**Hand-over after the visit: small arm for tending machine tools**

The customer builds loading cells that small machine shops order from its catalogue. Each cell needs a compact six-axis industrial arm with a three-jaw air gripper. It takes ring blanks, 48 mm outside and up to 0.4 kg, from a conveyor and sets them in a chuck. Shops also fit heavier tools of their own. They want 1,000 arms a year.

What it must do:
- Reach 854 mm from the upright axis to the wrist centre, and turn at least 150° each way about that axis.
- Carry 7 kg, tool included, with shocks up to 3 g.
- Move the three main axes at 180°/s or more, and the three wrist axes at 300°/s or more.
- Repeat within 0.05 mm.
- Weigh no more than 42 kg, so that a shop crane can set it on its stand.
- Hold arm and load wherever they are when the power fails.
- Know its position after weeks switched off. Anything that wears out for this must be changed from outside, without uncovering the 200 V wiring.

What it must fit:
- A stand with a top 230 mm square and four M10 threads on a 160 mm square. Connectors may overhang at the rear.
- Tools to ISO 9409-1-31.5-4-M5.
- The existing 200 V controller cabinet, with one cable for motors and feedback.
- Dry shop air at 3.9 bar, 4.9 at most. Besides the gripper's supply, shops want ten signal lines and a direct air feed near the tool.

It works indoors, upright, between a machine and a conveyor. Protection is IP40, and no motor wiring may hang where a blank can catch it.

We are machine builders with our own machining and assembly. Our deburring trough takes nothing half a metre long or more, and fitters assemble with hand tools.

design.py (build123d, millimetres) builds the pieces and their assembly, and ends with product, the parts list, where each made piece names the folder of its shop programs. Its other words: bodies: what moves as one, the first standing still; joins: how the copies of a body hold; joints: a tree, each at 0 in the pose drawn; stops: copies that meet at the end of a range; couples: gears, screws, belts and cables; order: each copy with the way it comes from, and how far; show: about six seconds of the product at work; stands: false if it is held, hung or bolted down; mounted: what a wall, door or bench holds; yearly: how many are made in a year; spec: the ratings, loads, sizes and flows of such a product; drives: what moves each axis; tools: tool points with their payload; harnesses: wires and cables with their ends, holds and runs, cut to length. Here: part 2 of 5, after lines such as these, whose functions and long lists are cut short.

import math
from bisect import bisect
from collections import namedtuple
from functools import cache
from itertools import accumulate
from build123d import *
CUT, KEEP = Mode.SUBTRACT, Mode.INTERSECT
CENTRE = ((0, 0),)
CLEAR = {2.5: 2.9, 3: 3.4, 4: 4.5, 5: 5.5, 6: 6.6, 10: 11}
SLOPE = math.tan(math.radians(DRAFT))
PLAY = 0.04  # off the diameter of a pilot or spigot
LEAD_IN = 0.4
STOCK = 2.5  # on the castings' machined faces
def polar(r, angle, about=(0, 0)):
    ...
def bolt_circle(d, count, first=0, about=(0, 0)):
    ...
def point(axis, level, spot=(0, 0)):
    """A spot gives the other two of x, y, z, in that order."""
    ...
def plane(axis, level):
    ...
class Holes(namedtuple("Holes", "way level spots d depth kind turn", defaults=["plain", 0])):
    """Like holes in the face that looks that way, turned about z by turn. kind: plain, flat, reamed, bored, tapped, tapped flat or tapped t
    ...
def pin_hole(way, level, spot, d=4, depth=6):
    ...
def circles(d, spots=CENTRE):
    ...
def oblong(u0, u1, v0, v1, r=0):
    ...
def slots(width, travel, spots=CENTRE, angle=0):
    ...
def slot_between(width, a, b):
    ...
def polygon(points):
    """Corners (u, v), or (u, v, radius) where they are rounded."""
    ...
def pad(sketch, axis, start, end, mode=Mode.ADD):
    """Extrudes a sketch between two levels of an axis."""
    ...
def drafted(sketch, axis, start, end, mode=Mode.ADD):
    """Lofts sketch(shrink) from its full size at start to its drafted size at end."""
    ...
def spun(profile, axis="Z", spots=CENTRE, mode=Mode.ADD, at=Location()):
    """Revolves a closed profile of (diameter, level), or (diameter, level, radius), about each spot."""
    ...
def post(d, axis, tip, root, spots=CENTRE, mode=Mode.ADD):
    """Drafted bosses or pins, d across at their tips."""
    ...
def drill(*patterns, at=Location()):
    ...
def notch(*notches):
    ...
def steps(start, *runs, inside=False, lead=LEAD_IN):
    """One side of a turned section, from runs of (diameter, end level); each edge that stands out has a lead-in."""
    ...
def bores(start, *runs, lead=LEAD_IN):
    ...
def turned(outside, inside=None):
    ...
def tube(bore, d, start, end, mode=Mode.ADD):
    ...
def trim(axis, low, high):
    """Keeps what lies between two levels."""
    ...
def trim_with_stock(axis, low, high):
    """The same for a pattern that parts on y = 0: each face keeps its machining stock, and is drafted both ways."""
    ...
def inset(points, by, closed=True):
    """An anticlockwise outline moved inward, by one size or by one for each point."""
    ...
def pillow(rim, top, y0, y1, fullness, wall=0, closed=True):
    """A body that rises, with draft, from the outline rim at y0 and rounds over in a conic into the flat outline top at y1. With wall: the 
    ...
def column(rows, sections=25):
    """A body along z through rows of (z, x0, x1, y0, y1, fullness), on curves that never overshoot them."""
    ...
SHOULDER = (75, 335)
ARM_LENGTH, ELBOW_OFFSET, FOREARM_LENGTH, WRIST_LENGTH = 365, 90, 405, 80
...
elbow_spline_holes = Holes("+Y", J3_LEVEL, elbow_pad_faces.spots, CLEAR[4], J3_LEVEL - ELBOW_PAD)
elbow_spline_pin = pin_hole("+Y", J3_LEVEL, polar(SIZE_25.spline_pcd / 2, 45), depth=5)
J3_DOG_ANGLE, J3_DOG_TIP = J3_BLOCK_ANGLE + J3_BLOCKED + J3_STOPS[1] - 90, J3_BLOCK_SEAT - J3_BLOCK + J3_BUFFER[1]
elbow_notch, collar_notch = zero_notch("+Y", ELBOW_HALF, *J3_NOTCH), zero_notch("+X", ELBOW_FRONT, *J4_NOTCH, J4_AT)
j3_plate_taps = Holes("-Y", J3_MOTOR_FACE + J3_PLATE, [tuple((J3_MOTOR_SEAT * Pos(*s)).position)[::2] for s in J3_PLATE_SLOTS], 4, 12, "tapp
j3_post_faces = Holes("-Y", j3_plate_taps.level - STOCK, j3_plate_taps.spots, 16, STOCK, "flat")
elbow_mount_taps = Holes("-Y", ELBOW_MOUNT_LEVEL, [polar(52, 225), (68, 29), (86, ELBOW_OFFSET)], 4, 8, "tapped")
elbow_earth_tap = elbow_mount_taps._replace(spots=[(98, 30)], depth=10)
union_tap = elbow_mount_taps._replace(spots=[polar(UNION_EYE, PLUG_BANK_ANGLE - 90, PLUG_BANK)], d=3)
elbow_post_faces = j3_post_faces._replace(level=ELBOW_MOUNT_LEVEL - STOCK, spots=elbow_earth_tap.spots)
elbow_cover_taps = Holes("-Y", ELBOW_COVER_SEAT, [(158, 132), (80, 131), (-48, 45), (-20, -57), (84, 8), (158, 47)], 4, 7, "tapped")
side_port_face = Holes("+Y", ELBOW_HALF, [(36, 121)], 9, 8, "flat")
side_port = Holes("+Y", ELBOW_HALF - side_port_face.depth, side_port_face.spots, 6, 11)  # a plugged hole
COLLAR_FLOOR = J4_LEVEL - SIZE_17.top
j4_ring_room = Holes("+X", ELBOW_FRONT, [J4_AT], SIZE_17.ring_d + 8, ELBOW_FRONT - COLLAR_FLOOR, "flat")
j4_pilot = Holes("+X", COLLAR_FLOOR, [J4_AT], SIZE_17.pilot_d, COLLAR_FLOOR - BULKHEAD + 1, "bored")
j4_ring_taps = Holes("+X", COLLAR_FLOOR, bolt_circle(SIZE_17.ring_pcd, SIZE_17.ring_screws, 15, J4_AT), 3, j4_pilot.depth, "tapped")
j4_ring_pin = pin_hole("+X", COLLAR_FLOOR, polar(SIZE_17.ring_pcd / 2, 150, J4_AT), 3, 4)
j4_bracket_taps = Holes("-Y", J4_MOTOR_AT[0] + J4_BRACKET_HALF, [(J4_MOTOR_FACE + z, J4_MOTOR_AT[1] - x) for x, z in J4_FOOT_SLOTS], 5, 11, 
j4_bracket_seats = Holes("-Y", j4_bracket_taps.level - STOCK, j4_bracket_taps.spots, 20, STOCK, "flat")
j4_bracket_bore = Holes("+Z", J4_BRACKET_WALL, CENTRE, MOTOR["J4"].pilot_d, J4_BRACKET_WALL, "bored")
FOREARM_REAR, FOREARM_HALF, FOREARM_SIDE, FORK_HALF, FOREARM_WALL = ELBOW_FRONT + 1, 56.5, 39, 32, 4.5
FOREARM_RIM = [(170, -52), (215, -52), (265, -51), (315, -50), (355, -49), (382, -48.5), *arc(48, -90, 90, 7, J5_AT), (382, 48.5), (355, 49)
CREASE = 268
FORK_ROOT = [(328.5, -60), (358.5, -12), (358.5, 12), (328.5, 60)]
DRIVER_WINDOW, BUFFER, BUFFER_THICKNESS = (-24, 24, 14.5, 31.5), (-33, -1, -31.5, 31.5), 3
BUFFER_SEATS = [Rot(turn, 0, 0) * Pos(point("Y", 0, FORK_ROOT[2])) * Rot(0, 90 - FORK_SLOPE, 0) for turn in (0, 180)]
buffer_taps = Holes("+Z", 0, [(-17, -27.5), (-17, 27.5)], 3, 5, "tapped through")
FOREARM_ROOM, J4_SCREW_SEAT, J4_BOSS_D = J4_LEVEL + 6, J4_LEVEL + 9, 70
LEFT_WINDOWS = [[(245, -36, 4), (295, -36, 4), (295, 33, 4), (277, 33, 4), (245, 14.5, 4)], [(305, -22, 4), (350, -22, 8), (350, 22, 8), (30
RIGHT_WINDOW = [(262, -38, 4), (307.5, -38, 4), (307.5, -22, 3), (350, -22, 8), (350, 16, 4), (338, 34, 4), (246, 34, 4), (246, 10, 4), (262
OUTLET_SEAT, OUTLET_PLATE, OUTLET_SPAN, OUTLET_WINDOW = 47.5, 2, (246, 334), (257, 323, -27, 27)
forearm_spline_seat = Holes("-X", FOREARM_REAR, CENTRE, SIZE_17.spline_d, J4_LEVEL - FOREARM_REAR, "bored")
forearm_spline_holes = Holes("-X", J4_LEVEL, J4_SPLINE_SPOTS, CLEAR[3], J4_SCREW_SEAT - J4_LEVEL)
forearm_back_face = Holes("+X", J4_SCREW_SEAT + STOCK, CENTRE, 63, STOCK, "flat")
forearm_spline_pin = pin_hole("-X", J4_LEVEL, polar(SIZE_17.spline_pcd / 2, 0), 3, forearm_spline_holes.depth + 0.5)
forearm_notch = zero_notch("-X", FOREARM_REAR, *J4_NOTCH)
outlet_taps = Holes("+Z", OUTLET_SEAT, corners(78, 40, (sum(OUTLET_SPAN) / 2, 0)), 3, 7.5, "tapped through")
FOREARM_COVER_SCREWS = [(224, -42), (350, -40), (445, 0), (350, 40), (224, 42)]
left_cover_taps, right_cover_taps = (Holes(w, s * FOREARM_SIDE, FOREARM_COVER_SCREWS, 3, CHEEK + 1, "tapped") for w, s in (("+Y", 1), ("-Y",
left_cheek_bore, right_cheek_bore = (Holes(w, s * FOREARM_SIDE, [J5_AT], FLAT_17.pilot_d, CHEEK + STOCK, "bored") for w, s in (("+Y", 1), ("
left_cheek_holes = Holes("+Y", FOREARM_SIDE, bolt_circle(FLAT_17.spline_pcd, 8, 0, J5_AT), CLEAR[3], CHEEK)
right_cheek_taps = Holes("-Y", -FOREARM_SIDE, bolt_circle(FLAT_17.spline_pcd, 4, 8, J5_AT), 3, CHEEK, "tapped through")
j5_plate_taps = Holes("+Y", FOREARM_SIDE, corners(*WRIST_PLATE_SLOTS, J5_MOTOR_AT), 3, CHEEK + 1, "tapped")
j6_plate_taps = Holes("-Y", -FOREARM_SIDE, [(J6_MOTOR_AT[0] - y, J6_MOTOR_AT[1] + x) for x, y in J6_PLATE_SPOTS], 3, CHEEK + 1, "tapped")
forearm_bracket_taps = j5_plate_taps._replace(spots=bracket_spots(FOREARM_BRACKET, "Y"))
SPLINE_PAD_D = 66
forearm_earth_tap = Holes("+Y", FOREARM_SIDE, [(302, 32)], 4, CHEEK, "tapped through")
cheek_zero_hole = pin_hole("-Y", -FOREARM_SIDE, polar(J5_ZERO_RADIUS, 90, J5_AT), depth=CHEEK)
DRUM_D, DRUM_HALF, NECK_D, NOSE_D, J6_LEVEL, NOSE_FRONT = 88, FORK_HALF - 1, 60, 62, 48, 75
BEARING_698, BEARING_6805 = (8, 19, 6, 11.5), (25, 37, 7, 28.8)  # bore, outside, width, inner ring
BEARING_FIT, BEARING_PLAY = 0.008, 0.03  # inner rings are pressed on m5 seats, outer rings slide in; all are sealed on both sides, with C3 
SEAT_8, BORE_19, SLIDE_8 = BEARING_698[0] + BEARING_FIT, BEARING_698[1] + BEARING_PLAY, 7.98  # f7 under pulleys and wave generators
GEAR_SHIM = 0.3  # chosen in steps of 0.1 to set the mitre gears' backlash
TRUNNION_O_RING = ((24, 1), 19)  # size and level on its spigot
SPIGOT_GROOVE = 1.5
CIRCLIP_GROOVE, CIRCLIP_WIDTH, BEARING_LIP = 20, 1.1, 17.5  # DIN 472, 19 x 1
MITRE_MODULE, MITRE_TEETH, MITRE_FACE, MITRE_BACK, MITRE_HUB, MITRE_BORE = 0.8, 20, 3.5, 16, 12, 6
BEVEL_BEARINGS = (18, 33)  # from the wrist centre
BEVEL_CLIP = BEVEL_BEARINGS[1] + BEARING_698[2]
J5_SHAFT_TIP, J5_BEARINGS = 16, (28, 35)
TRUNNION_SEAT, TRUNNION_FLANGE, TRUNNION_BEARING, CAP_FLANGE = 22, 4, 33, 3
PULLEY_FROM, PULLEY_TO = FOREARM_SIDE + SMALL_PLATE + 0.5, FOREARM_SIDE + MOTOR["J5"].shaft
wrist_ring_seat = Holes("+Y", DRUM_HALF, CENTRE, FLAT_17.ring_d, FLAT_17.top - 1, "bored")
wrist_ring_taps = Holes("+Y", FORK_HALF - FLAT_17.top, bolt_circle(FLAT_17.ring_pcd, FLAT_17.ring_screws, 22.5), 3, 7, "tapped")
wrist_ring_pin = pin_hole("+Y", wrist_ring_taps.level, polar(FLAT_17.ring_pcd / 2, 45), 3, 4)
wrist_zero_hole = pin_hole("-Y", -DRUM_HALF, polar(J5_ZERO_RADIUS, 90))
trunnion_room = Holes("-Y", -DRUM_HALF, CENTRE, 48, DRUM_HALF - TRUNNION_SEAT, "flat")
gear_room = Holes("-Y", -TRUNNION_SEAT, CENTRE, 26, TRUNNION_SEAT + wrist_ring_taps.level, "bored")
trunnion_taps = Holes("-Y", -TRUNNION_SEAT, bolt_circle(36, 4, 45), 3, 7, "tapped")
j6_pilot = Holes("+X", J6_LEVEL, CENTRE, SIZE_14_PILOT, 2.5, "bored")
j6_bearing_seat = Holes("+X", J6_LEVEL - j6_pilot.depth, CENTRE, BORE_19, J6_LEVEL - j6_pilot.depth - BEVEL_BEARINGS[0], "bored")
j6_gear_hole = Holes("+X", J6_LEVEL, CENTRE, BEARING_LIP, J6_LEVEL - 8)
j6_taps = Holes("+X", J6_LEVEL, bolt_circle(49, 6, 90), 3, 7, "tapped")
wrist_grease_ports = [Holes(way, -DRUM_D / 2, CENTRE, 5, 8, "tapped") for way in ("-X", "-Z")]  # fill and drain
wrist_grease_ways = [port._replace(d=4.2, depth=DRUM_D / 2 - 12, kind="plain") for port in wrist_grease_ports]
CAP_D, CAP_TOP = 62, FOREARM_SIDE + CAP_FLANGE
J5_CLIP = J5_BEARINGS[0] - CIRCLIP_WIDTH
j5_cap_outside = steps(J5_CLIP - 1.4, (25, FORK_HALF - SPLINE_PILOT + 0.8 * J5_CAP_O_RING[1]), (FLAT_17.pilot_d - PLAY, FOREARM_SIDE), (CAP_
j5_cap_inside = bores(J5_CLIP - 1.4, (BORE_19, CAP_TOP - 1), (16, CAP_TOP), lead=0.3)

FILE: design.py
j5_cap_holes = Holes("+Z", CAP_TOP, bolt_circle(FLAT_17.spline_pcd, 8), CLEAR[3], CAP_FLANGE)
trunnion_cap_outside = steps(FORK_HALF + 0.5, (FLAT_17.pilot_d - PLAY, FOREARM_SIDE), (CAP_D, CAP_TOP))
trunnion_cap_inside = bores(FORK_HALF + 0.5, (BEARING_6805[1] + BEARING_PLAY, TRUNNION_BEARING + BEARING_6805[2] + 0.5), (33, CAP_TOP), lead=0.3)
trunnion_cap_holes = j5_cap_holes._replace(spots=bolt_circle(FLAT_17.spline_pcd, 4))
trunnion_outside = steps(MITRE_BACK + 0.5, (gear_room.d - PLAY, TRUNNION_SEAT), (44, TRUNNION_SEAT + TRUNNION_FLANGE), (28, TRUNNION_BEARING), (BEARING_6805[0] + BEARING_FIT, CAP_TOP - 0.5))
trunnion_inside = bores(MITRE_BACK + 0.5, (BEARING_LIP, BEVEL_BEARINGS[0]), (BORE_19, CAP_TOP - 0.5), lead=0.3)
trunnion_holes = Holes("+Z", TRUNNION_SEAT + TRUNNION_FLANGE, trunnion_taps.spots, CLEAR[3], TRUNNION_FLANGE)
bevel_shaft_outside = steps(7, (MITRE_BORE - 0.02, MITRE_BACK + GEAR_SHIM), (SEAT_8, BEVEL_BEARINGS[0] + BEARING_698[2]), (10, BEVEL_BEARINGS[1]), (SEAT_8, BEVEL_CLIP + 1), (SLIDE_8, PULLEY_TO), lead=0.3)
BEVEL_SHAFT_FLATS = [(MITRE_BORE, 7, MITRE_BACK), (8, PULLEY_FROM, PULLEY_TO)]
j5_shaft_outside = steps(J5_SHAFT_TIP, (SLIDE_8, J5_CLIP), (SEAT_8, J5_BEARINGS[0] + BEARING_698[2]), (10, J5_BEARINGS[1]), (SEAT_8, CAP_TOP), (SLIDE_8, PULLEY_TO), lead=0.3)
J5_SHAFT_FLATS = [(8, J5_SHAFT_TIP, 25), (8, PULLEY_FROM, PULLEY_TO)]
j5_shaft_tap, bevel_shaft_tap = Holes("-Z", J5_SHAFT_TIP, CENTRE, 3, 7, "tapped"), Holes("+Z", PULLEY_TO, CENTRE, 3, 7, "tapped")
nose_outside = steps(J6_LEVEL + 0.3, (NOSE_D, NOSE_FRONT), lead=1)
nose_inside = bores(J6_LEVEL + 0.3, (SIZE_14_D + 0.1, J6_LEVEL + SIZE_14_LENGTH), (41, NOSE_FRONT))
nose_counterbores = Holes("+Z", NOSE_FRONT, bolt_circle(49, 6), 6, 3, "flat")
nose_holes = Holes("+Z", NOSE_FRONT, nose_counterbores.spots, CLEAR[3], NOSE_FRONT - J6_LEVEL - SIZE_14_LENGTH)
nose_zero_hole = pin_hole("+Z", NOSE_FRONT, polar(26, 30), 3, 4)  # a gauge plate on the flange's dowel is pinned here at J6's zero

# ---------------------------------------------------------------- tool flange, ISO 9409-1-31.5-4-M5, and gripper; z from the flange's face
FLANGE_BACK = J6_LEVEL + SIZE_14_TOP - WRIST_LENGTH
FLANGE_D, FLANGE_PCD, FLANGE_RECESS, FLANGE_FLOOR, FLANGE_SPIGOT = 40, 31.5, 20, -6.5, 8
flange_outside = steps(FLANGE_BACK - 2, (FLANGE_SPIGOT - 0.02, FLANGE_BACK), (FLANGE_D, 0))
flange_inside = bores(FLANGE_BACK - 2, (4, FLANGE_FLOOR), (FLANGE_RECESS, 0), lead=0)[:-1] + [(FLANGE_RECESS, -LEAD_IN), (FLANGE_RECESS + 2 * LEAD_IN, 0)]
flange_taps = Holes("+Z", 0, bolt_circle(FLANGE_PCD, 4, DOWEL_ANGLE + 45), 5, -FLANGE_BACK, "tapped through")
flange_pin_hole = Holes("+Z", 0, [polar(FLANGE_PCD / 2, DOWEL_ANGLE)], 5, 5, "reamed")
OUTPUT_PCD = 28  # the reducer's screws are sunk between the tool's, and leave the recess free
flange_counterbores = Holes("+Z", 0, [polar(OUTPUT_PCD / 2, DOWEL_ANGLE + middle + side * 15) for middle in (90, 180, 270) for side in (-1, 1)], 6, -FLANGE_FLOOR, "flat")
flange_holes = Holes("+Z", FLANGE_FLOOR, flange_counterbores.spots, 3.2, FLANGE_FLOOR - FLANGE_BACK)
flange_output_pin = pin_hole("+Z", 0, polar(OUTPUT_PCD / 2, DOWEL_ANGLE + 22), 3, 0.5 - FLANGE_BACK)
ADAPTER, GRIPPER_D, GRIPPER_TOP, JAW_TOP, JAW_STROKE = 10, 52, 51, 54, 4
JAW_ANGLES = (-40, 80, 200)
adapter_outside = steps(-3, (FLANGE_RECESS - PLAY, 0), (GRIPPER_D + 2, ADAPTER), (17 - PLAY, ADAPTER + 2))
adapter_counterbores = Holes("+Z", ADAPTER, flange_taps.spots, 10, 5.5, "flat")
adapter_holes = Holes("+Z", ADAPTER, flange_taps.spots, CLEAR[5], ADAPTER)
adapter_pin_hole = Holes("+Z", ADAPTER, flange_pin_hole.spots, 5, ADAPTER + 1, "reamed")
adapter_taps = Holes("+Z", ADAPTER, bolt_circle(45, 3, JAW_ANGLES[0] + 60), 3, ADAPTER, "tapped through")
jaw_taps = Holes("+Z", JAW_TOP, [(10, 0), (19, 0)], 3, 6, "tapped")
FINGER_FOOT, FINGER_WIDTH, FINGER_LENGTH, FINGER_SPAN = 5, 13, 30, (6, 24, 36)  # heel, gripping face, back
FINGER_LEAD, FINGER_LEAD_ANGLE = 3, 30
FINGER_LEAD_LENGTH = FINGER_LEAD / math.tan(math.radians(FINGER_LEAD_ANGLE))
finger_holes = Holes("+Z", FINGER_FOOT, jaw_taps.spots, CLEAR[3], FINGER_FOOT)
MOUNT_FLOOR, MOUNT_HEIGHT = 2, 7  # saddle tie mounts


# Cable sleeves: z from the underside of the flange. A spigot centres each in its reducer's end cover, 1 mm or more clear of all that turns
Sleeve = namedtuple("Sleeve", "outside inside holes")
J3_SLEEVE, J4_SLEEVE = (Sleeve(steps(-length, (outside, -SLEEVE_SPIGOT), (s.shaft_d + COVER_GAP - PLAY, 0), (pcd + 7, 2.5), lead=0.3), bores(-length, (bore, 2.5), lead=0.7),
                               Holes("+Z", 2.5, bolt_circle(pcd, 3), CLEAR[3], 2.5)) for s, bore, outside, pcd, length in ((SIZE_25, 19, 25, 50, 90), (SIZE_17, 14, 17, 34, 60)))


# ---------------------------------------------------------------- castings: outside and room as cast, then what is machined
def base_outer():
    half, lean = FOOT / 2, SLOPE * FOOT / 4
    with BuildPart(mode=Mode.PRIVATE) as foot:
        pad(polygon([(-FOOT, -7), (FOOT, -7), (FOOT, FOOT_HEIGHT - SLOPE * FOOT), (0, FOOT_HEIGHT), (-FOOT, FOOT_HEIGHT - SLOPE * FOOT)]), "X", -FOOT, FOOT)
        spun([(0, 5), (BARREL_D + 60, 10), (BARREL_D + 0.6, FOOT_HEIGHT, 6), (BARREL_D - 2, FOOT_HEIGHT + 14), (0, FOOT_HEIGHT + 14)])
        pad(polygon([(-half - lean, 0), (-half + lean, -half, 12), (half - lean, -half, 12), (half + lean, 0), (half - lean, half, 12), (-half + lean, half, 12)]), "Z", -7, BOX_HIGH, KEEP)
    half, lean = STOP_LUG_WIDTH / 2, SLOPE * BOX_HALF
    with BuildPart(mode=Mode.PRIVATE) as stop_lug:
        flank = [(-STOP_RADIUS - half, half, half - 1), (8 - STOP_RADIUS, half, 16), (-86, 45)]  # it blends into the rim
        pad(polygon([*flank[::-1], *((x, -y, *r) for x, y, *r in flank)]), "Z", STOP_LUG_LOW - 1, BASE_TOP + 7)
        pad(polygon([(0, STOP_LUG_LOW), (BOX_HALF, STOP_LUG_LOW + lean), (BOX_HALF, BASE_TOP + 7), (-BOX_HALF, BASE_TOP + 7), (-BOX_HALF, STOP_LUG_LOW + lean)]), "X", -FOOT, 0, KEEP)
    box = [plane("X", x) * polygon([(0, BOX_LOW, 60), (BOX_HALF, BOX_LOW + lean, 7), (BOX_HALF, top - lean, 7), (0, top, 60), (-BOX_HALF, top - lean, 7), (-BOX_HALF, BOX_LOW + lean, 7)])
           for x, top in ((BOX_FACE - 7, BOX_HIGH), (-70, BOX_HIGH + 7))]
    with BuildPart() as p:
        spun([(0, -7), (BARREL_D, -7), (BARREL_D, BASE_TOP - 20, 24), (BASE_TOP_D, BASE_TOP - 5, 4), (BASE_TOP_D, BASE_TOP + 7), (0, BASE_TOP + 7)])
        loft([s.face() for s in box], ruled=True)
        fillet(p.edges(Select.NEW), 6)
        add([foot.part, stop_lug.part])
        trim_with_stock("Z", 0, BASE_TOP)
        trim_with_stock("X", BOX_FACE, FOOT)
    return p.part


def base_room():
    """With its core prints: top, bottom and rear."""
    inside, bore, pads, floor = BARREL_D - 2 * BASE_WALL, HOUSING_SPIGOT - 2 * STOCK, base_web_seat.d - 3, bottom_taps.level + bottom_taps.depth
    under = BASE_WEB - WEB
    with BuildPart() as p:
        spun([(0, -30), (BASE_OPENING, -30), (BASE_OPENING, floor), (inside, floor, 4), (inside, under, 4), (pads, under), (pads, under - STOCK), (bore, under - STOCK),
              (bore, BASE_WEB + STOCK), (pads, BASE_WEB + STOCK), (pads, BASE_WEB), (inside, BASE_WEB, 4), (inside, BASE_TOP - 17, 20), (BASE_TOP_D - 16, BASE_TOP - 4),
              (BASE_TOP_D - 16, BASE_TOP + 30), (0, BASE_TOP + 30)])
        pad(oblong(7 - BOX_HALF, BOX_HALF - 7, BOX_LOW + 8, BOX_HIGH - 8, 16), "X", BOX_FACE - 30, -76)
        pad(oblong(6 - BOX_HALF, BOX_HALF - 6, BOX_LOW + 7, BOX_HIGH - 4.5, 5), "X", BOX_FACE + 14, -75)
        spun(WEB_END, "Z", WEB_END_SPOTS, CUT, at=Pos(0, 0, BASE_WEB))
        pad(oblong(-105, -62, -42, 42, 8), "Z", under - 5, BASE_WEB + 5)  # the harness passes the web here
    return p.part


def make_base():
    with BuildPart() as p:
        add(base_outer())
        add(base_room(), mode=CUT)
        trim("Z", 0, BASE_TOP)
        trim("X", BOX_FACE, FOOT)
        drill(bottom_recess, base_web_seat, base_web_back, foot_bolt_seats, stop_seat)
        drill(base_web_bore, base_web_holes, foot_holes, foot_pin_holes, bottom_taps, base_web_pin, earth_tap, base_liner_taps, stop_tap, box_taps)
        notch(base_notch)
    return p.part


def arm_bent_down(clearance):
    """What the upper arm needs as it runs into its forward buffer."""
    belly = arm_belly(-clearance)
    run_out = extrude(belly.faces().sort_by(Axis.Y)[-1], amount=20, dir=(0.25, 1, 0), mode=Mode.PRIVATE)
    return [Pos(point("Y", 0, SHOULDER)) * Rot(0, J2_STOPS[1] + 1, 0) * body for body in (belly, run_out)]


def beside_dog(radius, angle, gap, about=(0, 0)):
    """The spot that lies by gap anticlockwise of a dog's middle line."""
    return polar(gap, angle + 90, polar(radius, angle, about))


def buffer_seat(level, radius, angle, gap, side, about):
    """The face for the buffer that a dog meets at that angle."""
    spot = beside_dog(radius, angle, side * gap, about)
    return Plane(point("Y", level, spot), x_dir=point("Y", 0, polar(1, angle)), z_dir=point("Y", 0, polar(1, angle - 90 * side))).location


J2_LUGS = [(J2_DOG_ANGLE - stop, side) for stop, side in zip(J2_STOPS, (1, -1))]
J2_LUG_FACE, J2_LUG_TIP = J2_DOG_WIDTH / 2 + J2_BUFFER[2], J2_STOP_RADIUS + J2_BUFFER[0] / 2


def at_j2_stop(angle, side, *points):
    """An outline of (radius, gap), or (radius, gap, round-off), at one end of the dog's way."""
    return polygon([(*beside_dog(r, angle, side * gap, SHOULDER), *round_off) for r, gap, *round_off in points][::side])


def j2_lug(angle, side, grow):
    face, tip = J2_LUG_FACE - grow, J2_LUG_TIP + DOG_ROOM * (2 if side > 0 else 0.5) + grow
    return at_j2_stop(angle, side, (76, face), (tip, face, 1.5), (tip - 5, J2_LUG_FACE + 13 + grow, 8), (58, J2_LUG_FACE + 30 + grow))


def dog_way(angle, side, grow):
    out, end = J2_LUG_TIP + DOG_ROOM + grow, J2_LUG_FACE + 2 + 3 * grow
    return at_j2_stop(angle, side, (70, -40 - grow), (out, -40 - grow), (out, end, 2), (70, end))


def turret_outer():
    face, back = TURRET_FACE + STOCK, TURRET_BACK - STOCK
    with BuildPart() as p:
        add(column(TURRET_ROWS))
        drafted(lambda s: slots(turret_face.d + 3 + 2 * s, 200, [polar(100, 176, SHOULDER)], 176), "Y", TURRET_FACE - 1, 150, CUT)  # the arm leans back over this shelf
        post(turret_back.d + 1, "Y", back, -150, [SHOULDER], CUT)
        add(arm_bent_down(2.5), mode=CUT, clean=False)
        drafted(lambda s: dog_way(*J2_LUGS[0], s), "Y", J2_DOG_TIP - DOG_ROOM, face, CUT)
        spun([(0, back), (DOME_D - 2, back), (SHOULDER_D, -36, 40), (SHOULDER_D + 2, 0), (SHOULDER_D - 0.5, face), (0, face)], "Y", [SHOULDER])
        for side in (1, -1):  # stop lug
            drafted(lambda s: polygon([(100, 199), (LUG_TIP - s, 199), (LUG_TIP - s, LUG_TOP - 18 - s, 5), (100, LUG_TOP + 10 - 2 * s)]), "Y", 0, side * LUG_HALF)
            gusset = ((LUG_HALF - 2, LUG_TIP + 2, GUSSET_LOW, LUG_TOP + 10), (GUSSET_HALF, 105, GUSSET_LOW + 1, LUG_TOP - 8))
            loft([(plane("Y", side * y) * polygon([(96, low), (tip, low, 2), (96, top)])).face() for y, tip, low, top in gusset], ruled=True, clean=False)
        for angle, side in J2_LUGS:
            full = SLOPE * J2_DOG_TIP
            for end in (J2_LUG_TOP, -4):
                drafted(lambda s: j2_lug(angle, side, full - s), "Y", 0, end)
        trim_with_stock("Z", SKIRT_LOW, 500)
    return p.part

def turret_room():
    """With its core prints: bottom and both ends of the shoulder."""
    inside, bore, behind = 2 * (SKIRT_R - SKIRT_WALL), HOUSING_SPIGOT - 2 * STOCK, TURRET_WEB - WEB
    with BuildPart() as p:
        add(column(TURRET_ROOM_ROWS, 12))
        post(turret_back.d + 14, "Y", TURRET_BACK + 11, -150, [SHOULDER], CUT)
        pad(dog_way(*J2_LUGS[0], 6), "Y", J2_DOG_TIP - DOG_ROOM - 6, TURRET_FACE, CUT)
        spun([(0, -125), (TURRET_OPENING - 3, -125), (TURRET_OPENING, TURRET_BACK - 4), (TURRET_OPENING, TURRET_BACK + 12), (136, TURRET_BACK + 12), (SHOULDER_D - 13, -30, 15), (SHOULDER_D - 13, 36), (LOOP_MOUTH, 46),
              (LOOP_MOUTH, TURRET_FACE + 4), (LOOP_MOUTH - 2, 90), (0, 90)], "Y", [SHOULDER])
        pad(polygon(TURRET_WEB_OUTLINE), "Y", behind, TURRET_WEB, CUT)
        pad(circles(22, eyebolt_tap.spots), "Z", eyebolt_tap.level - 25, 450, CUT)
        pad(circles(turret_web_seat.d - 3, [SHOULDER]), "Y", behind, TURRET_WEB + STOCK, CUT)
        pad(circles(turret_web_back.d - 0.5, [SHOULDER]), "Y", behind - STOCK, behind, CUT)
        pad(circles(bore, [SHOULDER]), "Y", behind - 5, TURRET_WEB + 5)
        with BuildPart(mode=Mode.PRIVATE) as skirt:
            ceiling = TURRET_CEILING - STOCK
            spun([(0, 175), (inside, 175), (inside, ceiling + 10, 5), (156, ceiling + 10, 3), (156, ceiling, 2), (114, ceiling), (114, turret_ring_taps.level + 2), (0, turret_ring_taps.level + 2)])
            post(turret_bracket_pad.d - 2, "Z", ceiling, ceiling + 12, turret_bracket_pad.spots, CUT)
            pad(oblong(LUG_BACK, LUG_TIP, -GUSSET_HALF, GUSSET_HALF, 4), "Z", SKIRT_LOW - 2 * STOCK, ceiling + 12, CUT)
            add(arm_bent_down(7), mode=CUT, clean=False)
            with Locations(Rot(0, 0, SERVICE_TURN) * Pos(0, SERVICE_LEVEL - service_taps.depth, SKIRT_LOW + 6)):
                Box(90, 20, 40, align=(Align.CENTER, Align.MIN, Align.MIN), mode=CUT)
        add(skirt.part, clean=False)
        pad(polygon([(-98, -14, 6), (-74, -30, 6), (-74, 30, 6), (-98, 14, 6)]), "Z", 215, 250)  # the harness passes the ceiling here
    return p.part


def service_oval(grow=0):
    with BuildSketch(mode=Mode.PRIVATE) as s:
        Ellipse(SERVICE_OVAL[0] + grow, SERVICE_OVAL[1] + grow)
    return s.sketch


def make_turret():
    with BuildPart() as p:
        add(turret_outer())
        add(turret_room(), mode=CUT, clean=False)
        trim("Z", SKIRT_LOW, 500)
        extrude(service_hole.seats()[0] * service_oval(0.5), amount=10, mode=CUT, clean=False)
        drill(turret_bracket_pad, turret_face, turret_back, turret_web_seat, turret_web_back)
        pad(oblong(0, 2 * SHOULDER[0], *EYEBOLT_SEAT), "Z", eyebolt_tap.level, 450, CUT)
        drill(turret_ring_seat, turret_web_bore, turret_web_holes, turret_earth_tap, dome_taps, service_taps, service_hole, turret_bracket_taps)
        drill(turret_ring_taps, turret_shelf_tap, turret_ring_pin, turret_web_pin, turret_liner_taps, eyebolt_tap)
        notch(skirt_notch, turret_notch)
    return p.part


@cache
def arm_back(wall=0):
    return pillow(ARM_RIM, inset(ARM_RIM, 48), ARM_WIDEST, ARM_OUTER, 1.6, wall)


@cache
def arm_belly(wall=0):
    return pillow(ARM_RIM, ARM_WAIST, ARM_WIDEST, ARM_INNER, 0.7, wall)


def j2_dog(grow=0):
    half = J2_DOG_WIDTH / 2 + grow
    return Rot(0, 0, J2_DOG_ANGLE) * oblong(J2_LUG_TIP - J2_BUFFER[0] - grow, J2_LUG_TIP + grow, -half, half, 1 + grow)


def j3_block_pocket():
    return Pos(*J3_AT) * Rot(0, 0, J3_BLOCK_ANGLE) * oblong(J3_DOG_SPAN[0], J3_BLOCK_BACK, -J3_BLOCK_HALF, J3_BLOCK_HALF, J3_BLOCK_CORNER)


def arm_outer():
    low, high = ARM_COVER_ENDS
    with BuildPart() as p:
        add([arm_back(), arm_belly()], clean=False)
        drafted(lambda s: oblong(-150, 150, low + STOCK - s, high - STOCK + s), "Y", ARM_COVER_SEAT - STOCK, 40, CUT)
        for cap in (shoulder_cap_seat, elbow_cap_seat):
            post(cap.d - 2 * STOCK, "Y", CAP_SEAT + STOCK, 170, cap.spots, CUT)
        drafted(lambda s: j2_dog(STOCK - s), "Y", ARM_INNER + 1, J2_DOG_TIP)
        post(arm_seam_face.d - 8, "Y", arm_seam_face.level, ARM_INNER + 2)
    return p.part


def arm_room():
    """With its core prints: both ends of both joints, and the window."""
    under, ring = LEDGE_TOP - LEDGE, SIZE_32.ring_d - 2 * STOCK
    bore, pocket = SIZE_25.pilot_d - 2 * STOCK, SIZE_25.ring_d + 12
    with BuildPart() as p:
        add([arm_back(ARM_WALL), arm_belly(ARM_WALL)], clean=False)
        with BuildPart(mode=Mode.PRIVATE) as metal:
            spun([(0, under), (190, under), (190, LEDGE_TOP), (2 * SHOULDER_CAP_R - 2, LEDGE_TOP + 6), (2 * SHOULDER_CAP_R - 2, CAP_SEAT - 10), (2 * SHOULDER_CAP_R + 12, CAP_SEAT - 3), (2 * SHOULDER_CAP_R + 12, 170), (0, 170)], "Y")
            pad(circles(2 * ELBOW_CAP_R + 12, [J3_AT]), "Y", CAP_SEAT - 11, 170)
            pad(circles(pocket + 14, [J3_AT]), "Y", 40, ARM_WEB + WEB)
            pad(oblong(-150, 150, ARM_COVER_ENDS[0] - 6, ARM_LENGTH - 30), "Y", 40, ARM_COVER_SEAT + arm_cover_taps.depth)
            for (x, z), out in zip(bar_holes.spots, (10, -10)):
                pad(slots(24, 20, [(x + out, z)]), "Y", BAR_LEVEL, 170)
            pad(oblong(-150, 150, 157, 162), "Y", BAR_LEVEL + 4, 170)  # rib
            pad(j2_dog(7), "Y", 40, ARM_INNER + 16)  # ties the dog into the cross wall
        add(metal.part, mode=CUT, clean=False)
        spun([(0, 25), (LOOP_MOUTH - 1.5, 25), (LOOP_MOUTH, ARM_INNER + 1), (LOOP_MOUTH, 64), (LEDGE_BORE, 70), (LEDGE_BORE, LEDGE_TOP + STOCK), (ring, LEDGE_TOP + STOCK), (ring, CAP_SEAT), (ring - 1.5, 178), (0, 178)], "Y")
        spun([(0, 25), (pocket - 1.5, 25), (pocket, ARM_INNER + 1), (pocket, ARM_WEB - STOCK, 2), (bore, ARM_WEB - STOCK), (bore, 115), (ELBOW_CAP_OPENING, 120), (ELBOW_CAP_OPENING, CAP_SEAT), (ELBOW_CAP_OPENING - 1.5, 178), (0, 178)], "Y", [J3_AT])
        drafted(arm_window, "Y", ARM_WIDEST - 2, 55)
        post(ARM_BAY_D, "Y", 55, ARM_WIDEST - 2, [(x + inward * (ARM_BAY_D - FIXTURE_POST_D) / 2, z) for (x, z), inward in zip(bar_holes.spots, (-1, 1))])
    return p.part


def arm_window(shrink):
    x0, x1, z0, z1 = ARM_WINDOW
    return oblong(x0 + shrink, x1 - shrink, z0 + shrink, z1 - shrink, ARM_WINDOW_R - shrink)


def make_upper_arm():
    with BuildPart() as p:
        add(arm_outer())
        add(arm_room(), mode=CUT, clean=False)
        pad(oblong(-150, 150, *ARM_COVER_ENDS), "Y", 40, ARM_COVER_SEAT, CUT)
        pad(blank(j2_dog(2 * STOCK), j2_dog()), "Y", J2_DOG_TIP, ARM_INNER, CUT)
        pad(j3_block_pocket(), "Y", 40, J3_POCKET_FLOOR, CUT)
        drill(shoulder_cap_seat, elbow_cap_seat, bar_counterbores, arm_web_seat, arm_seam_face)
        drill(arm_ring_seat, arm_web_bore, shoulder_cap_taps, elbow_cap_taps, arm_bracket_taps, arm_liner_taps, bar_holes, arm_web_taps, arm_cover_taps)
        drill(arm_ring_taps, arm_ring_pin, arm_web_pin, arm_datum_holes)
        notch(shoulder_notch, arm_notch)
    return p.part


@cache
def elbow_half(side, wall=0):
    return pillow(ELBOW_RIM, inset(ELBOW_RIM, ELBOW_ROUNDING, False), 0, side * ELBOW_HALF, FULLNESS, wall, closed=False)


def j3_dog(grow=0):
    (inner, outer), half = J3_DOG_SPAN, J3_DOG_WIDTH / 2 + grow
    with BuildSketch(mode=Mode.PRIVATE) as s:
        add(blank(circles(2 * (outer + grow)), circles(2 * (inner - grow))))
        add(oblong(0, 2 * outer, -half, half), mode=KEEP)
        fillet(s.vertices(), 1 + grow)
    return Rot(0, 0, J3_DOG_ANGLE) * s.sketch


def elbow_outer():
    with BuildPart() as p:
        add([elbow_half(1), elbow_half(-1)], clean=False)
        spun(ELBOW_HUMP, "X", [ELBOW_HUMP_AT])
        front, step, rim = ELBOW_FRONT + STOCK, BULKHEAD, ELBOW_COVER_SEAT - STOCK
        pad(polygon([(-100, rim), (step - STOCK, rim), (step - STOCK + 1, -70), (front, -70), (front + 1.5, 0), (front, 70), (-100, 70)]), "Z", -100, 200, KEEP)
        drafted(lambda s: j3_dog(STOCK - s), "Y", ELBOW_HALF - 1, J3_DOG_TIP + STOCK)
    return p.part


def elbow_ribs():
    with BuildSketch(mode=Mode.PRIVATE) as s:
        for rib in ELBOW_RIBS:
            for a, b in zip(rib, rib[1:]):
                add(slot_between(ELBOW_RIB, a, b))
        crotch = polygon([ELBOW_CROTCH_AT, polar(ELBOW_CROTCH_D, -45, ELBOW_CROTCH_AT), ELBOW_RIB_END, *elbow_earth_tap.spots])
        add(blank(crotch, circles(ELBOW_CROTCH_D, [ELBOW_CROTCH_AT])))
    return s.sketch


def elbow_room():
    with BuildPart() as p:
        add([elbow_half(1, ELBOW_WALL), elbow_half(-1, ELBOW_WALL)], clean=False)
        with BuildPart(mode=Mode.PRIVATE) as metal:
            pad(oblong(-100, 100, -100, 200), "X", BULKHEAD, 300)
            pad(oblong(-100, 300, -100, 200), "Y", ELBOW_HALF - ELBOW_SIDE_WALL, 60)
            post(ELBOW_HUB_D, "Y", elbow_pad_faces.level, 60)
            pad(elbow_ribs(), "Y", ELBOW_RIB_TOP, 60)
            top, hub = ELBOW_RIB_TOP + 1, elbow_pad_faces.level
            spun([(0, top), (ELBOW_RIB - 1, top), (ELBOW_RIB + 1, hub, ELBOW_FOOT_FILLET), (ELBOW_FOOT_D, hub), (ELBOW_FOOT_D, 60), (0, 60)], "Y", [ELBOW_RIB_FOOT])
            pad(j3_dog(4), "Y", elbow_pad_faces.level + 0.5, 60)
            for faces in (j3_post_faces, elbow_post_faces):
                post(12, "Y", faces.level, 60, faces.spots)
            post(14, "Y", ELBOW_MOUNT_LEVEL, 60, elbow_mount_taps.spots)
            pad(slots(14, 20, [polar(10, PLUG_BANK_ANGLE - 90, union_tap.spots[0])], PLUG_BANK_ANGLE - 90), "Y", ELBOW_MOUNT_LEVEL, 60)
            for (x, z), out in zip(j4_bracket_taps.spots, (10, -10)):  # shelves for the J4 motor's bracket
                pad(oblong(x - 10, BULKHEAD + 5, z + out - 20, z + out + 20, 4), "Y", j4_bracket_taps.level + 2, j4_bracket_taps.level + 16)
            post(18, "Y", j4_bracket_seats.level, j4_bracket_taps.level + 3, j4_bracket_seats.spots)
            post(16, "Y", side_port.level - side_port.depth, 60, side_port.spots)
            spun([(0, -60), (13, -60), (13, ELBOW_COVER_SEAT + 13, 4), (0, ELBOW_COVER_SEAT + 13)], "Y", elbow_cover_taps.spots)
        add(metal.part, mode=CUT, clean=False)
        post(57, "Y", 80, 30)
        bore, ring, floor = j4_pilot.d - 2 * STOCK, j4_ring_room.d - 2 * STOCK, COLLAR_FLOOR + STOCK
        spun([(0, BULKHEAD - 5), (bore, BULKHEAD - 5), (bore, floor), (ring, floor, 2), (ring, 245), (0, 245)], "X", [J4_AT])
    return p.part


def make_elbow_housing():
    with BuildPart() as p:
        add(elbow_outer())
        add(elbow_room(), mode=CUT, clean=False)
        pad(polygon([(-100, ELBOW_COVER_SEAT), (BULKHEAD, ELBOW_COVER_SEAT), (BULKHEAD, -70), (ELBOW_FRONT, -70), (ELBOW_FRONT, J3_DOG_TIP), (-100, J3_DOG_TIP)]), "Z", -100, 200, KEEP)
        pad(blank(j3_dog(2 * STOCK), j3_dog()), "Y", ELBOW_HALF, J3_DOG_TIP, CUT)
        drill(elbow_spline_seat, elbow_pad_faces, j3_post_faces, elbow_post_faces, j4_bracket_seats, j4_ring_room, side_port_face)
        drill(elbow_spline_holes, j3_plate_taps, elbow_mount_taps, elbow_earth_tap, union_tap, elbow_cover_taps, j4_pilot, j4_ring_taps, j4_bracket_taps, side_port)
        drill(elbow_spline_pin, j4_ring_pin)
        notch(elbow_notch, collar_notch)
    return p.part


@cache
def forearm_half(side, wall=0):
    return pillow(FOREARM_RIM, inset(FOREARM_RIM, 32, False), 0, side * FOREARM_HALF, FULLNESS, wall, closed=False)


def fork_gap(back=0):
    return polygon([*((x - back, z, 6) if abs(z) < 30 else (x - back, z) for x, z in FORK_ROOT), (480, 60), (480, -60)])


def forearm_outer():
    with BuildPart() as p:
        add([forearm_half(1), forearm_half(-1)], clean=False)
        rear, side = FOREARM_REAR - STOCK, FOREARM_SIDE + STOCK
        pad(polygon([(rear, -side), (500, -side), (500, side), (rear, side), (rear - 1, 0)]), "Z", -100, 100, KEEP)
    return p.part


def forearm_room():
    with BuildPart() as p:
        add([forearm_half(1, FOREARM_WALL), forearm_half(-1, FOREARM_WALL)], clean=False)
        pad(oblong(FOREARM_ROOM, 400, -70, OUTLET_SEAT - outlet_taps.depth), "Y", -FORK_HALF - 1, FORK_HALF + 1, KEEP)
        pad(fork_gap(5), "Y", -50, 50, CUT)
        pad(circles(J4_BOSS_D), "X", J4_LEVEL, forearm_back_face.level, CUT)
        for window in LEFT_WINDOWS:
            pad(polygon(window), "Y", FORK_HALF, FOREARM_SIDE + STOCK + 2)
        pad(polygon(RIGHT_WINDOW), "Y", -FORK_HALF, -FOREARM_SIDE - STOCK - 2)
        recess, bore, floor = SIZE_17.spline_d - 2 * STOCK, 44, J4_LEVEL - STOCK
        spun([(0, 190), (recess, 190), (recess, floor), (bore, floor), (bore, forearm_back_face.level + 2), (0, forearm_back_face.level + 2)], "X")
    return p.part


def fork_room():
    with BuildPart() as p:
        for turn in (0, 180):
            pad(Rot(0, 0, turn) * oblong(*DRIVER_WINDOW, 4), "X", FORK_ROOT[0][0], FOREARM_LENGTH)
        pad(fork_gap(5), "Y", -50, 50, KEEP)
        pad(fork_gap(), "Y", -FORK_HALF - 0.5, FORK_HALF + 0.5)
        spun([(0, FORK_HALF - STOCK), (SPLINE_PAD_D - 8, FORK_HALF - STOCK), (SPLINE_PAD_D + 4, FORK_HALF + 1.5), (0, FORK_HALF + 1.5)], "Y", [J5_AT], CUT)  # its slope leads the wrist in
    return p.part


def make_forearm():
    with BuildPart() as p:
        add(forearm_outer())
        add([forearm_room(), fork_room()], mode=CUT, clean=False)
        pad(oblong(FOREARM_REAR, 500, -FOREARM_SIDE, FOREARM_SIDE), "Z", -100, 100, KEEP)
        pad(circles(SPLINE_PAD_D + 2, [J5_AT]), "Y", FORK_HALF - 4, FORK_HALF, CUT)
        pad(oblong(*OUTLET_SPAN, -50, 50), "Z", OUTLET_SEAT, 60, CUT)
        pad(oblong(*OUTLET_WINDOW, 5.5), "Z", 38, 60, CUT)
        drill(forearm_spline_seat, forearm_back_face, left_cheek_bore, right_cheek_bore, left_cheek_holes, right_cheek_taps, left_cover_taps, right_cover_taps, j5_plate_taps, j6_plate_taps, outlet_taps, forearm_bracket_taps)
        drill(forearm_spline_holes, forearm_spline_pin, forearm_earth_tap, cheek_zero_hole)
        notch(forearm_notch)
        for place in BUFFER_SEATS:
            drill(buffer_taps, at=place)
    return p.part


def wrist_outer():
    side, ring, floor = DRUM_HALF + STOCK, FLAT_17.ring_d - 2 * STOCK, wrist_ring_taps.level + STOCK
    with BuildPart() as p:
        spun([(0, -side), (DRUM_D - 14, -side), (DRUM_D - 1, -18, 12), (DRUM_D, 0), (DRUM_D - 1.4, side), (0, side)], "Y")
        spun([(0, 10), (NECK_D, 10), (NECK_D, J6_LEVEL + 1.5), (0, J6_LEVEL + 4)], "X")
        spun([(0, floor), (ring - 2, floor, 3), (ring, side + 1), (0, side + 1)], "Y", mode=CUT)
    return p.part


def make_wrist_housing():
    with BuildPart() as p:
        add(wrist_outer())
        pad(oblong(-60, J6_LEVEL, -DRUM_HALF, DRUM_HALF), "Z", -60, 60, KEEP)
        for holes in (wrist_ring_seat, trunnion_room, gear_room, j6_pilot, j6_bearing_seat, j6_gear_hole, *wrist_grease_ways):
            drill(holes)
        pad(circles(CIRCLIP_GROOVE), "X", BEVEL_CLIP, BEVEL_CLIP + CIRCLIP_WIDTH, CUT)
        drill(wrist_ring_taps, wrist_ring_pin, wrist_zero_hole, trunnion_taps, j6_taps, *wrist_grease_ports)
    return p.part


# ---------------------------------------------------------------- moulded covers: each has an outside and a room, and seats on a plane
def screw_wells(spots, level, side, screw, toward=None):
    """Counterbores with their holes; toward gives each a direction in which it opens through the wall."""
    well, floor = 2 * screw + 0.6, level + side * COVER_FLOOR
    with BuildPart(mode=Mode.PRIVATE) as p:
        for spot, angle in zip(spots, toward or [None] * len(spots)):
            if angle is None:
                post(well, "Y", floor, level + side * 45, [spot])
            else:
                drafted(lambda s: slots(well + 2 * s, 20, [polar(10, angle, spot)], angle), "Y", floor, level + side * 45)
        fillet(p.edges().filter_by_position(Axis.Y, floor - WELL_FILLET, floor + WELL_FILLET), WELL_FILLET)
        post(CLEAR[screw], "Y", level - side, floor + side, spots)
    return p.part

def screw_bosses(spots, level, side, screw, toward=None):
    boss = 2 * screw + 4
    with BuildPart(mode=Mode.PRIVATE) as p:
        for spot, angle in zip(spots, toward or [None] * len(spots)):
            if angle is None:
                post(boss, "Y", level - side * 3, level + side * 45, [spot])
            else:
                drafted(lambda s: slots(boss + 2 * s, 20, [polar(10, angle, spot)], angle), "Y", level - side * 3, level + side * 45)
    return p.part


def round_corners(form, level, side, radius):
    """Rounds the corners that the last feature leaves above a cover's seat: by half the wall or more between walls, by a third at a boss's root."""
    if radius:
        fillet([edge for edge in form.edges(Select.NEW) if side * (edge.center().Y - level) > 0], radius)


def dish(d, spot, level, tilt):
    """A shallow scoop in a cap, which fades out toward the middle of the arm."""
    spun([(0, 0), (d, 0, 12), (d + 80, 12), (0, 12)], "Y", mode=CUT, at=Pos(point("Y", level, spot)) * Rot(tilt, 0, 0))


def shoulder_cap_form(wall):
    spots = [*shoulder_cap_taps.spots, SHOULDER_CAP_LOW_SCREW]
    with BuildPart() as p:
        add(arm_back(wall), clean=False)
        post(2 * (SHOULDER_CAP_R - SEAM - 0.4 - wall), "Y", ARM_OUTER + 5, CAP_SEAT - 2, mode=KEEP)
        round_corners(p, CAP_SEAT, 1, wall / 2)
        dish(94, (0, 0), 156.2 - wall, -5.2)
        add(screw_bosses(spots, CAP_SEAT, 1, 4, [52, 110, -90]) if wall else screw_wells(spots, CAP_SEAT, 1, 4, [None, None, -90]), mode=CUT, clean=False)
        round_corners(p, CAP_SEAT, 1, wall / 3)
    return p.part


def shoulder_cap_foot():
    """The low screw's boss reaches down to the end plate."""
    foot = J2_LEVEL + SIZE_32.top + END_PLATE
    with BuildPart(mode=Mode.PRIVATE) as p:
        spun([(CLEAR[4] + 0.4, foot), (9, foot), (9.3, CAP_SEAT), (CLEAR[4] + 0.2, CAP_SEAT)], "Y", [SHOULDER_CAP_LOW_SCREW])
    return p.part


def make_shoulder_cap():
    with BuildPart() as p:
        add(shoulder_cap_form(0))
        add(shoulder_cap_form(COVER_WALL), mode=CUT, clean=False)
        trim("Y", CAP_SEAT, 200)
        add(shoulder_cap_foot(), clean=False)
    return p.part


def elbow_cap_form(wall):
    spots = elbow_cap_taps.spots
    with BuildPart() as p:
        add(arm_back(wall), clean=False)
        post(2 * (ELBOW_CAP_R - SEAM - 0.4 - wall), "Y", ARM_OUTER + 5, CAP_SEAT - 1, [J3_AT], KEEP)
        round_corners(p, CAP_SEAT, 1, wall / 2)
        dish(54, (3, ARM_LENGTH + 2), 157.2 - wall, 5.2)
        add(screw_bosses(spots, CAP_SEAT, 1, 4, [107, -43, -118]) if wall else screw_wells(spots, CAP_SEAT, 1, 4), mode=CUT, clean=False)
        round_corners(p, CAP_SEAT, 1, wall / 3)
    return p.part


def make_elbow_cap():
    with BuildPart() as p:
        add(elbow_cap_form(0))
        add(elbow_cap_form(COVER_WALL), mode=CUT, clean=False)
        trim("Y", CAP_SEAT, 200)
    return p.part


def arm_cover_form(wall):
    low, high = ARM_COVER_ENDS[0] + SEAM + wall, ARM_COVER_ENDS[1] - SEAM - wall
    with BuildPart() as p:
        add(arm_belly(wall), clean=False)
        drafted(lambda s: oblong(-150, 150, low + s, high - s), "Y", ARM_COVER_SEAT + 2, 40, KEEP)
        round_corners(p, ARM_COVER_SEAT, -1, wall / 2)
        add((screw_bosses if wall else screw_wells)(arm_cover_taps.spots, ARM_COVER_SEAT, -1, 4), mode=CUT, clean=False)
        round_corners(p, ARM_COVER_SEAT, -1, wall / 3)
    return p.part


def make_arm_cover():
    with BuildPart() as p:
        add(arm_cover_form(0))
        add(arm_cover_form(COVER_WALL), mode=CUT, clean=False)
        trim("Y", 0, ARM_COVER_SEAT)
    return p.part


def turret_cover_form(wall):
    rim, top = DOME_D - 2.1 * wall, DOME_TOP + wall
    with BuildPart() as p:
        spun([(0, TURRET_BACK + 2), (rim + 0.3, TURRET_BACK + 2), (rim, TURRET_BACK - 3), (rim - 10 + 0.3 * wall, top, 24 - wall), (0, top)], "Y", [SHOULDER])
        add((screw_bosses if wall else screw_wells)(dome_taps.spots, TURRET_BACK, -1, 4, [90, 210, 330]), mode=CUT)
        round_corners(p, TURRET_BACK, -1, wall / 3)
    return p.part


def make_turret_cover():
    with BuildPart() as p:
        add(turret_cover_form(0))
        add(turret_cover_form(COVER_WALL), mode=CUT)
        trim("Y", -150, TURRET_BACK)
    return p.part


def elbow_cover_form(wall):
    level, dome = ELBOW_COVER_SEAT, ELBOW_DOME_D - 2 * wall
    with BuildPart() as p:
        add(elbow_half(-1, wall), clean=False)
        with BuildPart(mode=Mode.PRIVATE) as bulge:  # over the J4 and J3 motors
            drafted(lambda s: oblong(40, BULKHEAD - 4 - wall - s, J4_MOTOR_AT[1] - 28 + wall + s, J4_MOTOR_AT[1] + 28 - wall - s, 12 - wall), "Y", level - 4, ELBOW_BULGE_TOP + wall)
            fillet(bulge.faces().sort_by(Axis.Y)[0].edges(), 8 - wall)
            spun([(0, level - 4), (dome, level - 4), (dome - 5, ELBOW_DOME_TOP + wall, 14 - wall), (0, ELBOW_DOME_TOP + wall)], "Y", [ELBOW_DOME_AT])
            round_corners(bulge, level, -1, COVER_WALL + wall)
        add(bulge.part, clean=False)
        round_corners(p, level, -1, COVER_WALL / 2 + wall)
        drafted(lambda s: oblong(-150, BULKHEAD - SEAM - wall - s, -150, 200), "Y", level + 2, ELBOW_DOME_TOP - 5, KEEP)
        round_corners(p, level, -1, wall / 2)
        add((screw_bosses if wall else screw_wells)(elbow_cover_taps.spots, level, -1, 4, [90, 90, 156, 250, -42, -85]), mode=CUT, clean=False)
        round_corners(p, level, -1, wall / 3)
    return p.part


def make_elbow_cover():
    with BuildPart() as p:
        add(elbow_cover_form(0))
        add(elbow_cover_form(COVER_WALL), mode=CUT, clean=False)
        trim("Y", -150, ELBOW_COVER_SEAT)
    return p.part


def forearm_cover_form(wall):
    rise = (FOREARM_HALF - ELBOW_HALF + 1.5) / (CREASE - FOREARM_REAR)
    with BuildPart() as p:
        add(forearm_half(1, wall), clean=False)
        pad(polygon([(FOREARM_REAR + wall, FOREARM_SIDE - 2), (500, FOREARM_SIDE - 2), (500, FOREARM_HALF - wall + rise * (500 - CREASE)), (FOREARM_REAR + wall + 0.3, ELBOW_HALF - 1.5 - wall, wall)]), "Z", -100, 100, KEEP)
        round_corners(p, FOREARM_SIDE, 1, wall)
        add((screw_bosses if wall else screw_wells)(FOREARM_COVER_SCREWS, FOREARM_SIDE, 1, 3, [-135, -90, 0, 90, 135]), mode=CUT, clean=False)
        round_corners(p, FOREARM_SIDE, 1, wall / 3)
    return p.part


@cache
def make_forearm_cover():
    with BuildPart() as p:
        add(forearm_cover_form(0))
        add(forearm_cover_form(COVER_WALL), mode=CUT, clean=False)
        trim("Y", FOREARM_SIDE, 100)
    return p.part


def liner_form(size, wall):
    (lip, flare), d = size.lip, size.d - 2 * wall
    with BuildPart() as p:
        spun([(0, wall), (d - 2 * SLOPE * (size.height - lip), wall, 4 - wall), (d, size.height - lip), (d + 2 * flare + wall / 2, size.height), (0, size.height)])
        if wall:
            neck = wall - (COUNTERSINK - size.holes.d) / 2
            spun([(0, neck), (size.holes.d, neck), (COUNTERSINK, wall), (0, wall)], "Z", size.holes.spots)
    return p.part


def liner_gate(size, angle, width, height):
    half = width / 2
    return Rot(0, 0, angle) * pad(polygon([(-half - GATE_FLARE, -1), (half + GATE_FLARE, -1), (half, height, 3), (-half, height, 3)]), "X", 30, size.d, Mode.PRIVATE)


def liner_openings(size):
    with BuildPart() as p:
        post(LINER_BORE, "Z", LINER_WALL + 1, -1)
        pad(circles(size.holes.d, size.holes.spots), "Z", -1, LINER_WALL + 1)
        for gate in size.gates:
            add(liner_gate(size, *gate), clean=False)
    return p.part


def make_loop_liner(size):
    with BuildPart() as p:
        add(liner_form(size, 0))
        add([liner_form(size, LINER_WALL), liner_openings(size)], mode=CUT)
    return p.part


# ---------------------------------------------------------------- turned pieces
def make_motor_housing():
    with BuildPart() as p:
        turned(housing_outside, housing_inside)
        pad(oblong(-BRACKET_WIDTH, BRACKET_WIDTH, *HOUSING_FLAT_SPAN), "X", HOUSING_FLAT, HOUSING_TUBE, CUT)
        drill(housing_front_holes, housing_driver_holes, housing_taps, housing_rear_pin, housing_front_pin, housing_bracket_taps)
    return p.part


def make_motor_flange():
    with BuildPart() as p:
        turned(motor_flange_outside, motor_flange_inside)
        drill(motor_flange_holes, motor_flange_taps, motor_flange_pin, grease_ports)
    return p.part


def make_cable_sleeve(size):
    with BuildPart() as p:
        turned(size.outside, size.inside)
        drill(size.holes)
    return p.part


def spigot_groove(size, level):
    """Floor and walls of a groove in which the O-ring is squeezed by a fifth."""
    bore, cord = size
    return bore + 0.4 * cord, (level - SPIGOT_GROOVE / 2, level + SPIGOT_GROOVE / 2)


def groove(floor, walls):
    tube(floor, floor + 2, *walls, CUT)


def make_j5_bearing_cap():
    with BuildPart() as p:
        turned(j5_cap_outside, j5_cap_inside)
        tube(0, CIRCLIP_GROOVE, J5_CLIP, J5_CLIP + CIRCLIP_WIDTH, CUT)
        drill(j5_cap_holes)
    return p.part


def make_trunnion_cap():
    with BuildPart() as p:
        turned(trunnion_cap_outside, trunnion_cap_inside)
        drill(trunnion_cap_holes)
    return p.part


def make_trunnion():
    with BuildPart() as p:
        turned(trunnion_outside, trunnion_inside)
        tube(0, CIRCLIP_GROOVE, BEVEL_CLIP, BEVEL_CLIP + CIRCLIP_WIDTH, CUT)
        groove(*spigot_groove(*TRUNNION_O_RING))
        drill(trunnion_holes)
    return p.part


def flat(d, start, end):
    pad(oblong(d / 2 - FLAT_DEPTH, d, -d, d), "Z", start, end, CUT)


def make_bevel_shaft():
    with BuildPart() as p:
        turned(bevel_shaft_outside)
        for size in BEVEL_SHAFT_FLATS:
            flat(*size)
        drill(bevel_shaft_tap)
    return p.part


def make_j5_input_shaft():
    with BuildPart() as p:
        turned(j5_shaft_outside)
        for size in J5_SHAFT_FLATS:
            flat(*size)
        drill(j5_shaft_tap)
    return p.part


def make_wrist_nose():
    with BuildPart() as p:
        turned(nose_outside, nose_inside)
        drill(nose_counterbores)
        drill(nose_holes, nose_zero_hole)
    return p.part


def make_tool_flange():
    with BuildPart() as p:
        turned(flange_outside, flange_inside)
        drill(flange_taps, flange_pin_hole, flange_output_pin, flange_counterbores)
        drill(flange_holes)
    return p.part


def make_gripper_adapter():
    with BuildPart() as p:
        turned(adapter_outside)
        drill(adapter_counterbores, adapter_pin_hole, adapter_taps)
        drill(adapter_holes)
    return p.part


def make_finger():
    heel, grip, back = FINGER_SPAN
    with BuildPart() as p:
        with BuildSketch(Plane.XZ):
            Polygon((heel, 0), (back, 0), (back, FINGER_LENGTH), (grip + FINGER_LEAD, FINGER_LENGTH), (grip, FINGER_LENGTH - FINGER_LEAD_LENGTH), (grip, FINGER_FOOT), (heel, FINGER_FOOT), align=None)
        extrude(amount=FINGER_WIDTH / 2, both=True)
        drill(finger_holes)
    return p.part


def j3_block_outline():
    half, back = J3_BLOCK_HALF - PLAY, J3_BLOCK_BACK - PLAY
    (x, y), slope = beside_dog(J3_STOP_RADIUS, J3_BLOCKED, -J3_BLOCK_FACE), math.tan(math.radians(J3_BLOCKED))
    flank = [(back, half, J3_BLOCK_CORNER), (x + (half - y) / slope, half), (J3_DOG_SPAN[0], y + (J3_DOG_SPAN[0] - x) * slope)]
    return polygon([*flank, *((u, -v, *r) for u, v, *r in flank[::-1])])


def make_j3_stop_block():
    with BuildPart() as p:
        pad(j3_block_outline(), "Z", 0, J3_BLOCK)
        drill(j3_block_counterbore)
        drill(j3_block_hole)
    return p.part


def make_stop_buffer(size):
    with BuildPart() as p:
        Box(*size, align=(Align.CENTER, Align.CENTER, Align.MIN))
    return p.part


def j4_bracket_outline():
    (left, _), (right, _), half, shoulder = *J4_FOOT_SLOTS, J4_BRACKET_HALF, J4_BRACKET_HALF - J4_FOOT - 1
    left, right = left - J4_FOOT_LENGTH / 2, right + J4_FOOT_LENGTH / 2
    return polygon([(-half, -half, 5), (half, -half, 5), (half, shoulder, 5.5), (right, shoulder, 1), (right, half, 1), (left, half, 1), (left, shoulder, 1), (-half, shoulder, 5.5)])


def j4_foot_slot(spot):
    return slots(CLEAR[5], 4, [spot])


def make_j4_motor_bracket():
    (left, _), (right, _) = J4_FOOT_SLOTS
    with BuildPart() as p:
        pad(j4_bracket_outline(), "Z", 0, J4_BRACKET_DEPTH)
        pad(oblong(left + J4_FOOT_LENGTH / 2, right - J4_FOOT_LENGTH / 2, -50, 50), "Z", J4_BRACKET_WALL, J4_BRACKET_DEPTH, CUT)
        pad(oblong(-60, 60, -50, J4_BRACKET_HALF - J4_FOOT), "Z", J4_BRACKET_WALL, J4_BRACKET_DEPTH, CUT)
        for spot in J4_FOOT_SLOTS:
            pad(j4_foot_slot(spot), "Y", 0, J4_BRACKET_HALF, CUT)
        drill(j4_bracket_bore._replace(way="-Z", level=0), motor_taps(MOTOR["J4"], J4_BRACKET_WALL))
    return p.part


# ---------------------------------------------------------------- bought: pulleys and belts
# Each pulley drives by its form: a key, a D-shaped bore or screws in the shaft's end. Set screws only take up the play.
class Pulley(namedtuple("Pulley", "belt teeth bore width screw hub", defaults=[0])):
    @property
    def tip_d(self):
        return round(self.belt.pitch * self.teeth / math.pi - 2 * self.belt.sink, 2)

    @property
    def screw_hole(self):
        d = PULLEY_HUB_D if self.hub else self.tip_d
        return Holes("+X", d / 2, [(0, (self.hub or self.width) / 2)], self.screw, (d - self.bore) / 2 + 1, "tapped through")


J3_MOTOR_PULLEY, J3_PULLEY = Pulley(GT5, J3_TEETH[0], 14, 14, 4), Pulley(GT5, J3_TEETH[1], SIZE_25.shaft_d, 14, None)
SMALL_PULLEY, J4_PULLEY = Pulley(GT3, SMALL_TEETH, 8, PULLEY_TO - PULLEY_FROM, 3), Pulley(GT3, J4_TEETH, SIZE_17.shaft_d, 15, 3, 6)


def tooth_half_angle(r, module, teeth, pressure, shift, backlash):
    """Half the angle of an involute tooth at radius r, in radians."""
    pitch_r, alpha = module * teeth / 2, math.radians(pressure)
    here = math.acos(min(1, pitch_r * math.cos(alpha) / r))
    return (module * (math.pi / 2 + 2 * shift * math.tan(alpha)) - backlash) / (2 * pitch_r) + math.tan(alpha) - alpha - math.tan(here) + here


def make_pulley(size):
    gap = 0.6 * size.belt.pitch
    with BuildPart() as p:
        turned(steps(0 if size.screw else -PULLEY_WEB, (size.tip_d, size.width), lead=0.3))
        with BuildSketch(Plane.XY.offset(-PULLEY_WEB)):
            with PolarLocations(size.tip_d / 2 - size.belt.groove + gap, size.teeth, 180 / size.teeth):
                SlotOverall(2 * gap, gap)
        extrude(amount=size.width + PULLEY_WEB, mode=CUT)
        if size.hub:
            tube(0, PULLEY_HUB_D, 0, size.hub)
        if size is J3_PULLEY:
            tube(0, size.bore, 0, size.width, CUT)
            drill(Holes("-Z", -PULLEY_WEB, CENTRE, SIZE_25.hollow - 1, PULLEY_WEB), Holes("-Z", -PULLEY_WEB, j3_pulley_taps.spots, CLEAR[3], PULLEY_WEB))
        elif size is J3_MOTOR_PULLEY:
            tube(0, size.bore, 0, size.width, CUT)
            pad(oblong(0, size.bore / 2 + KEY - KEY_SEAT + 0.3, -KEY / 2, KEY / 2), "Z", 0, size.width, CUT)
        else:
            flatted_bore(size.bore, 0, size.width)
        if size.screw:
            drill(size.screw_hole)
    return p.part


def key_in(m, mode=Mode.ADD):
    floor = m.shaft_d / 2 - KEY_SEAT
    pad(slots(KEY, KEY_LENGTH - KEY, [(0, KEY_LEVEL)], 90), "X", floor, floor + KEY, mode)


def make_key():
    with BuildPart() as p:
        key_in(MOTOR["J3"])
    return p.part


def make_flanged_pulley(size):
    with BuildPart() as p:
        add(make_pulley(size))
        for level in (0, size.width - 1):
            tube(size.bore + 8, size.tip_d + 4, level, level + 1)
    return p.part
